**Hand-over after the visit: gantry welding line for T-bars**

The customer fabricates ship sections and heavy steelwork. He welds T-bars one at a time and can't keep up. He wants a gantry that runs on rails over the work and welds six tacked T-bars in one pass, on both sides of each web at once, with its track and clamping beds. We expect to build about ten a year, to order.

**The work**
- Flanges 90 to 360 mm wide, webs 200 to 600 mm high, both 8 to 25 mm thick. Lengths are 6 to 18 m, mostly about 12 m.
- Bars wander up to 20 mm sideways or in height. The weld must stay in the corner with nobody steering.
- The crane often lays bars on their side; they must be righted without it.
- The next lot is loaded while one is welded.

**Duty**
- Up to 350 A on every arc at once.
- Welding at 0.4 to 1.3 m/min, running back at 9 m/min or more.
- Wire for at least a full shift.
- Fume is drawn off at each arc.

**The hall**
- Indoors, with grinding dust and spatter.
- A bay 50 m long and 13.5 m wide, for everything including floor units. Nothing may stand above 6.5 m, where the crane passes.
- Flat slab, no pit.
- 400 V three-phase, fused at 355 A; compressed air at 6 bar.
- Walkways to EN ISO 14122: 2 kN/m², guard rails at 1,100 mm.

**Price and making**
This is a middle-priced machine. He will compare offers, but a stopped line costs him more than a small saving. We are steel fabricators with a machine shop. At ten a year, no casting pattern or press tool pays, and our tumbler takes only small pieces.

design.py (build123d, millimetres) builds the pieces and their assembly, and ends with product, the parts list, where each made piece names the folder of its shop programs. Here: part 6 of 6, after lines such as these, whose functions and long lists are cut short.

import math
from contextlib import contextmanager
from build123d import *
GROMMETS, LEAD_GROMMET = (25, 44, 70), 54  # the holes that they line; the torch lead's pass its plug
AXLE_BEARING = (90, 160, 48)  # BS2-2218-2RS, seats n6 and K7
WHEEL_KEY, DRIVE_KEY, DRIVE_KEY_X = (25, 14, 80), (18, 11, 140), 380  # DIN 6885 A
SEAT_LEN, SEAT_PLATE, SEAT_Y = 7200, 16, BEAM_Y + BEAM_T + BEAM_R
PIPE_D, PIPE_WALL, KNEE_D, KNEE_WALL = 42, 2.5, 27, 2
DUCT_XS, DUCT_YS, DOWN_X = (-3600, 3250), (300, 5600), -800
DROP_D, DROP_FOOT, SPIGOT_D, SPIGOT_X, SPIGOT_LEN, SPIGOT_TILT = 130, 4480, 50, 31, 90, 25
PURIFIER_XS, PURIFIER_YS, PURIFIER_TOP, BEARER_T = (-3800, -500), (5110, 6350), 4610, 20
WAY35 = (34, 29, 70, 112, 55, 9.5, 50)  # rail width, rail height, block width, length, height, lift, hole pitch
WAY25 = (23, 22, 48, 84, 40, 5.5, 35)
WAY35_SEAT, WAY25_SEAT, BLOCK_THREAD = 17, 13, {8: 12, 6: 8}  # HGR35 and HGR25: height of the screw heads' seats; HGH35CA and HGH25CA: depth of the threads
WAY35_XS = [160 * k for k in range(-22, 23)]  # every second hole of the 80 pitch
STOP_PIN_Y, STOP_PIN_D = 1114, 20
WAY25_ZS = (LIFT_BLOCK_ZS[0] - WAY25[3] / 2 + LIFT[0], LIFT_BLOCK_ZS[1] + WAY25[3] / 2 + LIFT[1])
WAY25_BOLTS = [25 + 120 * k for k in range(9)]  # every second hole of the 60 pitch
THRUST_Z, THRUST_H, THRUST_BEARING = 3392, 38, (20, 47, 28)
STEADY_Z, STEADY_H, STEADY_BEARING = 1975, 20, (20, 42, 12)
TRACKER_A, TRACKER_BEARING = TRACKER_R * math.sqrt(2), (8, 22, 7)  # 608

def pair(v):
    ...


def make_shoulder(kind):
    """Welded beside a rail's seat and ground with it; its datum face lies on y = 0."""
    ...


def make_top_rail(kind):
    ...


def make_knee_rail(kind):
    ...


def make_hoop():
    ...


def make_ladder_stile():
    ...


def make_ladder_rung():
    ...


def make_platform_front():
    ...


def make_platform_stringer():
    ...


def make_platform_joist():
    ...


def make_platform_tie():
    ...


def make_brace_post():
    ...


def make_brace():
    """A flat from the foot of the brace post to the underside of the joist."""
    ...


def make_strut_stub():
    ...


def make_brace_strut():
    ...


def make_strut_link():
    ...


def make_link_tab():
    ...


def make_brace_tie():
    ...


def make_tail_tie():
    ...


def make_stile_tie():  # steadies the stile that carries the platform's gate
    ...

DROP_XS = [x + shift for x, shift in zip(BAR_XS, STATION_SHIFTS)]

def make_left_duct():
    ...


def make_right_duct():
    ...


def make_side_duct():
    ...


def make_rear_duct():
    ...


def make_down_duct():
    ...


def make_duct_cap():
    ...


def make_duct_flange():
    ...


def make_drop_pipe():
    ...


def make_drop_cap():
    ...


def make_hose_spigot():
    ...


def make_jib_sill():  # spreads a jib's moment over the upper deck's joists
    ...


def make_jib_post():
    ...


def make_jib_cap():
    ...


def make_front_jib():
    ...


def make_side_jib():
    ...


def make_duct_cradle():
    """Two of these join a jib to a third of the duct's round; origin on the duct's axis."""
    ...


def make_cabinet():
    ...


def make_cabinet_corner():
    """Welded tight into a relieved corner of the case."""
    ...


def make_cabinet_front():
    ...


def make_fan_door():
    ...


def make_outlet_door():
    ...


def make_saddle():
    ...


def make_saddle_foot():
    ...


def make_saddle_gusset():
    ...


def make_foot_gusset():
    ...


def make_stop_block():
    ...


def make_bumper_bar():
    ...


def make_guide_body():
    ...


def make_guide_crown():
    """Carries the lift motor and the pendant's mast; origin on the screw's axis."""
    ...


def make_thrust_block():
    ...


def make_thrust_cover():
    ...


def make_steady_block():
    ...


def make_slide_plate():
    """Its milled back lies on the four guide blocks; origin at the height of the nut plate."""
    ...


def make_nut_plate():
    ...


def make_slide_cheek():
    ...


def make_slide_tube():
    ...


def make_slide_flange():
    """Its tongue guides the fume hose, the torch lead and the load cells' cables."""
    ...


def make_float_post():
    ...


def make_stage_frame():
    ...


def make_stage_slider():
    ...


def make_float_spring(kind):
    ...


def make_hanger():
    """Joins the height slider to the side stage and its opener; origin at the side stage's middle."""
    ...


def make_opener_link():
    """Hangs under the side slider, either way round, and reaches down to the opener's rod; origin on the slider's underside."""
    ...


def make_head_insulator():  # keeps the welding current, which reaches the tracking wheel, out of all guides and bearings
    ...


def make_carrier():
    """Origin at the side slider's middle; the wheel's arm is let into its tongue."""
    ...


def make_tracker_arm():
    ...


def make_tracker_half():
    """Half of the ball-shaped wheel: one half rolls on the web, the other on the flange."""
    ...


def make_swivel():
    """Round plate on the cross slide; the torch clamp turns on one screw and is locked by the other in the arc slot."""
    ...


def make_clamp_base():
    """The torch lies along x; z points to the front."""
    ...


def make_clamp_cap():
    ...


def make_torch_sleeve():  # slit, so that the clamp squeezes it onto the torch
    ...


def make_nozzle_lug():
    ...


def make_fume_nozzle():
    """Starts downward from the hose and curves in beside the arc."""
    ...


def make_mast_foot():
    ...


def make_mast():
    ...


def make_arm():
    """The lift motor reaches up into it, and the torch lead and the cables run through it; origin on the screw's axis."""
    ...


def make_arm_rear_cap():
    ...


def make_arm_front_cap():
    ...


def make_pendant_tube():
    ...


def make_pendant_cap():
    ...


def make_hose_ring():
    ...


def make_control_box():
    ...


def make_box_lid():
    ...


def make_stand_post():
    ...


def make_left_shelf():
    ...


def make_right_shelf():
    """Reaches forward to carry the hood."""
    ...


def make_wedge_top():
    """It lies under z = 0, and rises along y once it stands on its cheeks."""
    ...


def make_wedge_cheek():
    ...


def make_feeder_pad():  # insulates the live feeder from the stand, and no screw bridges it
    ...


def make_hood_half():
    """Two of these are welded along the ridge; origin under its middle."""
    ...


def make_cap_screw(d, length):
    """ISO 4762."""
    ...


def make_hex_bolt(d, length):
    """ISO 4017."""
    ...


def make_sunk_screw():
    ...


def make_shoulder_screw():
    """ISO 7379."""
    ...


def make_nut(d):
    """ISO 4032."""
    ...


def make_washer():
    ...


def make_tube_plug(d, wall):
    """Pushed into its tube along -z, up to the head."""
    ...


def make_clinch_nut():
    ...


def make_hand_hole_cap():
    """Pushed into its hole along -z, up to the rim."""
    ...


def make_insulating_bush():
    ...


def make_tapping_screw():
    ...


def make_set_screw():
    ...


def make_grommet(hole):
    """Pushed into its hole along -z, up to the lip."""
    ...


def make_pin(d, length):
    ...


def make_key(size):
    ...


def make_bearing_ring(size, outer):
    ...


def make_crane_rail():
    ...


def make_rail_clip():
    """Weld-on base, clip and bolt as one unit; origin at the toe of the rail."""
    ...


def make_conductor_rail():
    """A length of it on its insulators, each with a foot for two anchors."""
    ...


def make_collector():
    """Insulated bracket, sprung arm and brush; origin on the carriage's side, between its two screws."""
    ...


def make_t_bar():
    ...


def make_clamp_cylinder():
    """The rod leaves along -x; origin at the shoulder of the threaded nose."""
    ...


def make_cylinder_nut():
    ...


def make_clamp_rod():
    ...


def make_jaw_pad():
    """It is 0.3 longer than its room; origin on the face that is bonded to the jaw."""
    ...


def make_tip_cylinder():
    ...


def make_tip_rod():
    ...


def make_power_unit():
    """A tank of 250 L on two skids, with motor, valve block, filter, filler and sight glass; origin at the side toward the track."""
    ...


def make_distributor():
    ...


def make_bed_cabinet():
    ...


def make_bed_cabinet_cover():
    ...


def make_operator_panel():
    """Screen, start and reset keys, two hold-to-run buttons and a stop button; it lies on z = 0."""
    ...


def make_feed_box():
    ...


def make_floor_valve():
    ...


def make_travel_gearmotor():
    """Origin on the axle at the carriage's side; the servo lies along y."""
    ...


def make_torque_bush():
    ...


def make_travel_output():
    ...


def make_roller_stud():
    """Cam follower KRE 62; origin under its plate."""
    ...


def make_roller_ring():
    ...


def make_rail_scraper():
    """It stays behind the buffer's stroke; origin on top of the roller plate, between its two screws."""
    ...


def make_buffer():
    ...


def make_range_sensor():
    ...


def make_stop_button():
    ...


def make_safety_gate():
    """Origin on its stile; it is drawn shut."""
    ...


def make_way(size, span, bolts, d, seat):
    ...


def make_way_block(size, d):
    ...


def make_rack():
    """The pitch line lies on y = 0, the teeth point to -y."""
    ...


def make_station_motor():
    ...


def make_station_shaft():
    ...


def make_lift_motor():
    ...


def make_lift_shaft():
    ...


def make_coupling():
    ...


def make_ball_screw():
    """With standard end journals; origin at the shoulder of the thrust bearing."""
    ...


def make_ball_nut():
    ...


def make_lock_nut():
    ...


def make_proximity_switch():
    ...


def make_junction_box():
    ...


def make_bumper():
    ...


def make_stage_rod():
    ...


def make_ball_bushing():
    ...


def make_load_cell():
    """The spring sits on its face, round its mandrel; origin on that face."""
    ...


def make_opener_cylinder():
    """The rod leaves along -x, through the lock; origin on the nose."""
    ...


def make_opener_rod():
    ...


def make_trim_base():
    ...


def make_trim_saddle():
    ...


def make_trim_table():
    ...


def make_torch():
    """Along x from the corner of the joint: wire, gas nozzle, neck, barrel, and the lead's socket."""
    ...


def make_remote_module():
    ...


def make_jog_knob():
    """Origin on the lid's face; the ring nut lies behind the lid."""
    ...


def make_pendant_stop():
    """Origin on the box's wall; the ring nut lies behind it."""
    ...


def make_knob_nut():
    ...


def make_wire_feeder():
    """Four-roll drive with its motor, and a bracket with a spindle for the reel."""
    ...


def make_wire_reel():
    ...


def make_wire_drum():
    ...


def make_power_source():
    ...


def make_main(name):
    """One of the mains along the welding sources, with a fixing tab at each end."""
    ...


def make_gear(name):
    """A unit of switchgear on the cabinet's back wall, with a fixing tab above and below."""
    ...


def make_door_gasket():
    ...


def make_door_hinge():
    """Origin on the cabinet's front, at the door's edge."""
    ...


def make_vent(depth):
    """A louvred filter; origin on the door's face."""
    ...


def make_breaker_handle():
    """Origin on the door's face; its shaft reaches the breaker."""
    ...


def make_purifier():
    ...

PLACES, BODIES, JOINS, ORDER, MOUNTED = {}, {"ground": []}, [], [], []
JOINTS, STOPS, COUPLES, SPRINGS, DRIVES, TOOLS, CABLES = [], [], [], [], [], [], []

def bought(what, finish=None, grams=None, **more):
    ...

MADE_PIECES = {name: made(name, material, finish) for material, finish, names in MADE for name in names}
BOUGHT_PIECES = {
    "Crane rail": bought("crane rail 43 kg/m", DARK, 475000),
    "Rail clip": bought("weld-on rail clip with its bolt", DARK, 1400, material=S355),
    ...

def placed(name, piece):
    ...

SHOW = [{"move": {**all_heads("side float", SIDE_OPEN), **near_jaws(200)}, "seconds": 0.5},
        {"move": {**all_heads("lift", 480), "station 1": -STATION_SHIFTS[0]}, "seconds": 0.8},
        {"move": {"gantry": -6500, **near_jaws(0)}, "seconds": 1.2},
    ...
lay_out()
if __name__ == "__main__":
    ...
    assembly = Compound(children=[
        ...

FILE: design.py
        *placed("Hoop", make_hoop()),  # Hoop
        *placed("Ladder stile", make_ladder_stile()),  # Ladder stile
        *placed("Ladder rung", make_ladder_rung()),  # Ladder rung
        *placed("Gate top rail", make_top_rail("gate")),  # Gate top rail
        *placed("Gate knee rail", make_knee_rail("gate")),  # Gate knee rail
        *placed("Short top rail", make_top_rail("short")),  # Short top rail
        *placed("Short knee rail", make_knee_rail("short")),  # Short knee rail
        *placed("Front top rail", make_top_rail("front")),  # Front top rail
        *placed("Front knee rail", make_knee_rail("front")),  # Front knee rail
        *placed("Side top rail", make_top_rail("side")),  # Side top rail
        *placed("Side knee rail", make_knee_rail("side")),  # Side knee rail
        *placed("Rear top rail", make_top_rail("rear")),  # Rear top rail
        *placed("Rear knee rail", make_knee_rail("rear")),  # Rear knee rail
        *placed("Long top rail", make_top_rail("long")),  # Long top rail
        *placed("Long knee rail", make_knee_rail("long")),  # Long knee rail
        *placed("Inner top rail", make_top_rail("inner")),  # Inner top rail
        *placed("Inner knee rail", make_knee_rail("inner")),  # Inner knee rail
        *placed("Upper top rail", make_top_rail("upper")),  # Upper top rail
        *placed("Upper knee rail", make_knee_rail("upper")),  # Upper knee rail
        *placed("Landing top rail", make_top_rail("landing")),  # Landing top rail
        *placed("Landing knee rail", make_knee_rail("landing")),  # Landing knee rail
        *placed("Platform front", make_platform_front()),  # Platform front
        *placed("Platform stringer", make_platform_stringer()),  # Platform stringer
        *placed("Platform joist", make_platform_joist()),  # Platform joist
        *placed("Platform tie", make_platform_tie()),  # Platform tie
        *placed("Brace post", make_brace_post()),  # Brace post
        *placed("Brace", make_brace()),  # Brace
        *placed("Strut stub", make_strut_stub()),  # Strut stub
        *placed("Brace strut", make_brace_strut()),  # Brace strut
        *placed("Strut link", make_strut_link()),  # Strut link
        *placed("Link tab", make_link_tab()),  # Link tab
        *placed("Brace tie", make_brace_tie()),  # Brace tie
        *placed("Tail tie", make_tail_tie()),  # Tail tie
        *placed("Stile tie", make_stile_tie()),  # Stile tie
        *placed("Left duct", make_left_duct()),  # Left duct
        *placed("Right duct", make_right_duct()),  # Right duct
        *placed("Side duct", make_side_duct()),  # Side duct
        *placed("Rear duct", make_rear_duct()),  # Rear duct
        *placed("Down duct", make_down_duct()),  # Down duct
        *placed("Duct cap", make_duct_cap()),  # Duct cap
        *placed("Duct flange", make_duct_flange()),  # Duct flange
        *placed("Drop pipe", make_drop_pipe()),  # Drop pipe
        *placed("Drop cap", make_drop_cap()),  # Drop cap
        *placed("Hose spigot", make_hose_spigot()),  # Hose spigot
        *placed("Jib sill", make_jib_sill()),  # Jib sill
        *placed("Jib post", make_jib_post()),  # Jib post
        *placed("Jib cap", make_jib_cap()),  # Jib cap
        *placed("Front jib", make_front_jib()),  # Front jib
        *placed("Side jib", make_side_jib()),  # Side jib
        *placed("Duct cradle", make_duct_cradle()),  # Duct cradle
        *placed("Cabinet", make_cabinet()),  # Cabinet
        *placed("Cabinet corner", make_cabinet_corner()),  # Cabinet corner
        *placed("Cabinet front", make_cabinet_front()),  # Cabinet front
        *placed("Fan door", make_fan_door()),  # Fan door
        *placed("Outlet door", make_outlet_door()),  # Outlet door
        *placed("Control box", make_control_box()),  # Control box
        *placed("Box lid", make_box_lid()),  # Box lid
        *placed("Saddle", make_saddle()),  # Saddle
        *placed("Saddle foot", make_saddle_foot()),  # Saddle foot
        *placed("Saddle gusset", make_saddle_gusset()),  # Saddle gusset
        *placed("Foot gusset", make_foot_gusset()),  # Foot gusset
        *placed("Stop block", make_stop_block()),  # Stop block
        *placed("Bumper bar", make_bumper_bar()),  # Bumper bar
        *placed("Guide body", make_guide_body()),  # Guide body
        *placed("Lift shoulder", make_shoulder("Lift")),  # Lift shoulder
        *placed("Guide crown", make_guide_crown()),  # Guide crown
        *placed("Thrust block", make_thrust_block()),  # Thrust block
        *placed("Steady block", make_steady_block()),  # Steady block
        *placed("Thrust cover", make_thrust_cover()),  # Thrust cover
        *placed("Slide plate", make_slide_plate()),  # Slide plate
        *placed("Nut plate", make_nut_plate()),  # Nut plate
        *placed("Slide cheek", make_slide_cheek()),  # Slide cheek
        *placed("Slide tube", make_slide_tube()),  # Slide tube
        *placed("Slide flange", make_slide_flange()),  # Slide flange
        *placed("Float post", make_float_post()),  # Float post
        *placed("Stage frame", make_stage_frame()),  # Stage frame
        *placed("Stage slider", make_stage_slider()),  # Stage slider
        *placed("Hanger", make_hanger()),  # Hanger
        *placed("Swivel", make_swivel()),  # Swivel
        *placed("Clamp base", make_clamp_base()),  # Clamp base
        *placed("Clamp cap", make_clamp_cap()),  # Clamp cap
        *placed("Height spring", make_float_spring("Height")),  # Height spring
        *placed("Side spring", make_float_spring("Side")),  # Side spring
        *placed("Opener link", make_opener_link()),  # Opener link
        *placed("Carrier", make_carrier()),  # Carrier
        *placed("Tracker arm", make_tracker_arm()),  # Tracker arm
        *placed("Nozzle lug", make_nozzle_lug()),  # Nozzle lug
        *placed("Fume nozzle", make_fume_nozzle()),  # Fume nozzle
        *placed("Tracker half", make_tracker_half()),  # Tracker half
        *placed("Head insulator", make_head_insulator()),  # Head insulator
        *placed("Torch sleeve", make_torch_sleeve()),  # Torch sleeve
        *placed("Feeder pad", make_feeder_pad()),  # Feeder pad
        *placed("Mast foot", make_mast_foot()),  # Mast foot
        *placed("Mast", make_mast()),  # Mast
        *placed("Arm", make_arm()),  # Arm
        *placed("Arm rear cap", make_arm_rear_cap()),  # Arm rear cap
        *placed("Arm front cap", make_arm_front_cap()),  # Arm front cap
        *placed("Pendant tube", make_pendant_tube()),  # Pendant tube
        *placed("Pendant cap", make_pendant_cap()),  # Pendant cap
        *placed("Hose ring", make_hose_ring()),  # Hose ring
        *placed("Stand post", make_stand_post()),  # Stand post
        *placed("Left shelf", make_left_shelf()),  # Left shelf
        *placed("Right shelf", make_right_shelf()),  # Right shelf
        *placed("Wedge top", make_wedge_top()),  # Wedge top
        *placed("Wedge cheek", make_wedge_cheek()),  # Wedge cheek
        *placed("Hood half", make_hood_half()),  # Hood half
        *placed("Crane rail", make_crane_rail()),  # Crane rail
        *placed("Rail clip", make_rail_clip()),  # Rail clip
        *placed("T-bar", make_t_bar()),  # T-bar
        *placed("Clamp cylinder", make_clamp_cylinder()),  # Clamp cylinder
        *placed("Clamp rod", make_clamp_rod()),  # Clamp rod
        *placed("Cylinder nut", make_cylinder_nut()),  # Cylinder nut
        *placed("Tip cylinder", make_tip_cylinder()),  # Tip cylinder
        *placed("Tip rod", make_tip_rod()),  # Tip rod
        *placed("Jaw pad", make_jaw_pad()),  # Jaw pad
        *placed("Shoulder screw", make_shoulder_screw()),  # Shoulder screw
        *placed("Power unit", make_power_unit()),  # Power unit
        *placed("Distributor", make_distributor()),  # Distributor
        *placed("Bed cabinet", make_bed_cabinet()),  # Bed cabinet
        *placed("Bed cabinet cover", make_bed_cabinet_cover()),  # Bed cabinet cover
        *placed("Operator panel", make_operator_panel()),  # Operator panel
        *placed("Conductor rail", make_conductor_rail()),  # Conductor rail
        *placed("Collector", make_collector()),  # Collector
        *placed("Feed box", make_feed_box()),  # Feed box
        *placed("Gas valve", make_floor_valve()),  # Gas valve
        *placed("Air valve", make_floor_valve()),  # Air valve
        *placed("Wheel key", make_key(WHEEL_KEY)),  # Wheel key
        *placed("Drive key", make_key(DRIVE_KEY)),  # Drive key
        *placed("Axle bearing inner ring", make_bearing_ring(AXLE_BEARING, False)),  # Axle bearing inner ring
        *placed("Axle bearing outer ring", make_bearing_ring(AXLE_BEARING, True)),  # Axle bearing outer ring
        *placed("Travel gearmotor", make_travel_gearmotor()),  # Travel gearmotor
        *placed("Travel output", make_travel_output()),  # Travel output
        *placed("Torque bush", make_torque_bush()),  # Torque bush
        *placed("Roller stud", make_roller_stud()),  # Roller stud
        *placed("Roller ring", make_roller_ring()),  # Roller ring
        *placed("Rail scraper", make_rail_scraper()),  # Rail scraper
        *placed("Buffer", make_buffer()),  # Buffer
        *placed("Range sensor", make_range_sensor()),  # Range sensor
        *placed("Stop button", make_stop_button()),  # Stop button
        *placed("Pendant stop", make_pendant_stop()),  # Pendant stop
        *placed("Safety gate", make_safety_gate()),  # Safety gate
        *placed("Bumper", make_bumper()),  # Bumper
        *placed("Beam rail", make_way(WAY35, pair(SEAT_LEN / 2), WAY35_XS, 8, WAY35_SEAT)),  # Beam rail
        *placed("Beam block", make_way_block(WAY35, 8)),  # Beam block
        *placed("Lift rail", make_way(WAY25, (0, WAY25_ZS[1] - WAY25_ZS[0]), WAY25_BOLTS, 6, WAY25_SEAT)),  # Lift rail
        *placed("Lift block", make_way_block(WAY25, 6)),  # Lift block
        *placed("Rack", make_rack()),  # Rack
        *placed("Stop pin", make_pin(STOP_PIN_D, 50)),  # Stop pin
        *placed("Tracker pin", make_pin(8, 24)),  # Tracker pin
        *placed("Grommet 25", make_grommet(GROMMETS[0])),  # Grommet 25
        *placed("Grommet 44", make_grommet(GROMMETS[1])),  # Grommet 44
        *placed("Grommet 54", make_grommet(54)),  # Grommet 54
        *placed("Grommet 70", make_grommet(GROMMETS[2])),  # Grommet 70
        *placed("Hand hole cap", make_hand_hole_cap()),  # Hand hole cap
        *placed("Insulating bush", make_insulating_bush()),  # Insulating bush
        *placed("Sunk screw", make_sunk_screw()),  # Sunk screw
        *placed("Clinch nut", make_clinch_nut()),  # Clinch nut
        *placed("Nut M10", make_nut(10)),  # Nut M10
        *placed("Roller nut", make_nut(24)),  # Roller nut
        *placed("Washer", make_washer()),  # Washer
        *placed("Pipe plug", make_tube_plug(PIPE_D, PIPE_WALL)),  # Pipe plug
        *placed("Knee rail plug", make_tube_plug(KNEE_D, KNEE_WALL)),  # Knee rail plug
        *placed("Set screw", make_set_screw()),  # Set screw
        *placed("Tapping screw", make_tapping_screw()),  # Tapping screw
        *placed("Station motor", make_station_motor()),  # Station motor
        *placed("Station shaft", make_station_shaft()),  # Station shaft
        *placed("Lift motor", make_lift_motor()),  # Lift motor
        *placed("Lift shaft", make_lift_shaft()),  # Lift shaft
        *placed("Coupling", make_coupling()),  # Coupling
        *placed("Ball screw", make_ball_screw()),  # Ball screw
        *placed("Ball nut", make_ball_nut()),  # Ball nut
        *placed("Lock nut", make_lock_nut()),  # Lock nut
        *placed("Thrust bearing inner ring", make_bearing_ring(THRUST_BEARING, False)),  # Thrust bearing inner ring
        *placed("Thrust bearing outer ring", make_bearing_ring(THRUST_BEARING, True)),  # Thrust bearing outer ring
        *placed("Steady bearing inner ring", make_bearing_ring(STEADY_BEARING, False)),  # Steady bearing inner ring
        *placed("Steady bearing outer ring", make_bearing_ring(STEADY_BEARING, True)),  # Steady bearing outer ring
        *placed("Tracker bearing inner ring", make_bearing_ring(TRACKER_BEARING, False)),  # Tracker bearing inner ring
        *placed("Tracker bearing outer ring", make_bearing_ring(TRACKER_BEARING, True)),  # Tracker bearing outer ring
        *placed("Proximity switch", make_proximity_switch()),  # Proximity switch
        *placed("Junction box", make_junction_box()),  # Junction box
        *placed("Stage rod", make_stage_rod()),  # Stage rod
        *placed("Ball bushing", make_ball_bushing()),  # Ball bushing
        *placed("Load cell", make_load_cell()),  # Load cell
        *placed("Opener cylinder", make_opener_cylinder()),  # Opener cylinder
        *placed("Opener rod", make_opener_rod()),  # Opener rod
        *placed("Trim base", make_trim_base()),  # Trim base
        *placed("Trim saddle", make_trim_saddle()),  # Trim saddle
        *placed("Trim table", make_trim_table()),  # Trim table
        *placed("Torch", make_torch()),  # Torch
        *placed("Remote module", make_remote_module()),  # Remote module
        *placed("Jog knob", make_jog_knob()),  # Jog knob
        *placed("Knob nut", make_knob_nut()),  # Knob nut
        *placed("Wire feeder", make_wire_feeder()),  # Wire feeder
        *placed("Wire reel", make_wire_reel()),  # Wire reel
        *placed("Wire drum", make_wire_drum()),  # Wire drum
        *placed("Power source", make_power_source()),  # Power source
        *placed("Busbar", make_main("Busbar")),  # Busbar
        *placed("Return bar", make_main("Return bar")),  # Return bar
        *placed("Gas manifold", make_main("Gas manifold")),  # Gas manifold
        *placed("Air manifold", make_main("Air manifold")),  # Air manifold
        *placed("Station drive", make_gear("Station drive")),  # Station drive
        *placed("Travel drive", make_gear("Travel drive")),  # Travel drive
        *placed("Controller", make_gear("Controller")),  # Controller
        *placed("Safety relay", make_gear("Safety relay")),  # Safety relay
        *placed("Power supply", make_gear("Power supply")),  # Power supply
        *placed("Contactor pair", make_gear("Contactor pair")),  # Contactor pair
        *placed("Drive breakers", make_gear("Drive breakers")),  # Drive breakers
        *placed("Motor breaker", make_gear("Motor breaker")),  # Motor breaker
        *placed("Fuse block", make_gear("Fuse block")),  # Fuse block
        *placed("Breaker handle", make_breaker_handle()),  # Breaker handle
        *placed("Filter fan", make_vent(110)),  # Filter fan
        *placed("Outlet filter", make_vent(30)),  # Outlet filter
        *placed("Door gasket", make_door_gasket()),  # Door gasket
        *placed("Door hinge", make_door_hinge()),  # Door hinge
        *placed("Main breaker", make_gear("Main breaker")),  # Main breaker
        *placed("Purifier", make_purifier()),  # Purifier
        *placed("Screw M4x20", make_cap_screw(4, 20)),  # Screw M4x20
        *placed("Screw M5x10", make_cap_screw(5, 10)),  # Screw M5x10
        *placed("Screw M5x12", make_cap_screw(5, 12)),  # Screw M5x12
        *placed("Screw M5x14", make_cap_screw(5, 14)),  # Screw M5x14
        *placed("Screw M5x16", make_cap_screw(5, 16)),  # Screw M5x16
        *placed("Screw M6x16", make_cap_screw(6, 16)),  # Screw M6x16
        *placed("Screw M6x18", make_cap_screw(6, 18)),  # Screw M6x18
        *placed("Screw M6x20", make_cap_screw(6, 20)),  # Screw M6x20
        *placed("Screw M6x25", make_cap_screw(6, 25)),  # Screw M6x25
        *placed("Screw M6x35", make_cap_screw(6, 35)),  # Screw M6x35
        *placed("Screw M6x45", make_cap_screw(6, 45)),  # Screw M6x45
        *placed("Screw M8x14", make_cap_screw(8, 14)),  # Screw M8x14
        *placed("Screw M8x16", make_cap_screw(8, 16)),  # Screw M8x16
        *placed("Screw M8x18", make_cap_screw(8, 18)),  # Screw M8x18
        *placed("Screw M8x20", make_cap_screw(8, 20)),  # Screw M8x20
        *placed("Screw M8x25", make_cap_screw(8, 25)),  # Screw M8x25
        *placed("Screw M8x30", make_cap_screw(8, 30)),  # Screw M8x30
        *placed("Screw M10x16", make_cap_screw(10, 16)),  # Screw M10x16
        *placed("Screw M10x25", make_cap_screw(10, 25)),  # Screw M10x25
        *placed("Screw M12x30", make_cap_screw(12, 30)),  # Screw M12x30
        *placed("Screw M16x35", make_cap_screw(16, 35)),  # Screw M16x35
        *placed("Screw M16x40", make_cap_screw(16, 40)),  # Screw M16x40
        *placed("Screw M20x45", make_cap_screw(20, 45)),  # Screw M20x45
        *placed("Bolt M16x40", make_hex_bolt(16, 40)),  # Bolt M16x40
    ])

    product = {
        "name": "Twelve-torch gantry welder for T-bars",
        "yearly": 10,
        "pieces": {**MADE_PIECES, **BOUGHT_PIECES, **{name: bought(name.replace("Screw", "ISO4762").replace("Bolt", "ISO4017")) for name in PLACES if name.startswith(("Screw M", "Bolt M"))}},
        "bodies": {**BODIES, "ground": []},
        "joins": JOINS,
        "joints": JOINTS,
        "stops": STOPS,
        "couples": COUPLES,
        "springs": SPRINGS,
        "drives": DRIVES,
        "tools": TOOLS,
        # Supply rails
        #   400 V 3~ and earth, 290 A at full work: floor isolator (355 A fuses) - four cores of 150 mm2 in the energy chain - main breaker.
        #   From the breaker: busbar (twelve welding sources, 20 A each at work; purifier, 22 A), 24 V supply (6 A fuses), and by 63 A fuses and 16 mm2 two contactors in series (65 A),
        #   then a 10 A breaker and 2.5 mm2 to each drive.
        #   400 V to the beds: the isolator's 16 A branch - the bed cabinet's motor breaker - its two contactors in series - hydraulic unit (12 A).
        #   Earth: the feed's core ends on the cabinet's M10 stud, with a strap to each door; the cabinet is welded to the deck, and each unit has an earth core.
        #   24 V, 40 A, by the fuse block: PLC, safety relay, panel, filter fan, twenty brakes (0.5 A each, from their drives' brake outputs), remote I/O blocks and sensors.
        #   24 V of the beds, by their own supply and fuse block: bed PLC, panel and transducers, and through the beds' safety relay the dump valve and the 36 way valves.
        #   Welding, 12 x 350 A at 32 V: source - bundle (lead, gas, 42 V feeder supply) - feeder - torch lead - arc - bar - the datum jaws' bare noses, pressed on with 7 kN - tangs - draw plates
        #   - bonds - conductor rail - two collectors (16 A/cm2) - return bar - return lead - source. Rail, collectors, return bar and heads are insulated, so no bearing carries it.
        #   Gas, 12 x 22 L/min: floor valve - energy chain - manifold - source's valve - bundle - torch. Fume, 12 x 200 m3/h: nozzle - hose - drop pipe - ducts - purifier.
        #   Air, 6 bar: floor valve - energy chain - manifold - junction box - pendant's bundle - the remote I/O block's two valves - opener and rod lock.
        # Travel motors (15 A peak): one drive each, hybrid cable with power, brake and encoder through the deck.
        # Station and lift motors (9 A peak): one three-axis drive a station, trunk to the saddle's junction box, a hybrid cable to each motor.
        # Clamp and tip-up cylinders: way valve and transducer on each - valve bus - bed PLC, which moves them only while a panel's hold-to-run buttons are held.
        # Proximity and bumper switches: junction box - trunk - drive inputs. Load cells and jog selector: the pendant's remote I/O block - fieldbus in the trunk - PLC. Range sensors: PLC inputs.
        # Thirty stop buttons in two channels (twelve pendants, four columns, two pillars, ten clamp beams, two panels) end on the two safety relays, which the chain's control cable links,
        # as it does the two PLCs. Any of them drops all four contactors, sets the brakes and rod locks, ends the arcs, opens the dump valve and centres the way valves; the lock valves keep the bars clamped.
        "cables": CABLES,
        "order": ORDER,
        "show": SHOW,
        "stands": False,
        "mounted": MOUNTED,
        "spec": {"grams": 55_000_000,
                 "volts": 400,
                 "flows": [{"of": "air", "bar": 0.1, "in": [DROP_XS[-1], DUCT_YS[0], DROP_FOOT + 50], "out": [DOWN_X, DUCT_YS[1], PURIFIER_TOP + 50], "bore": 120}]},  # bar is suction here
    }
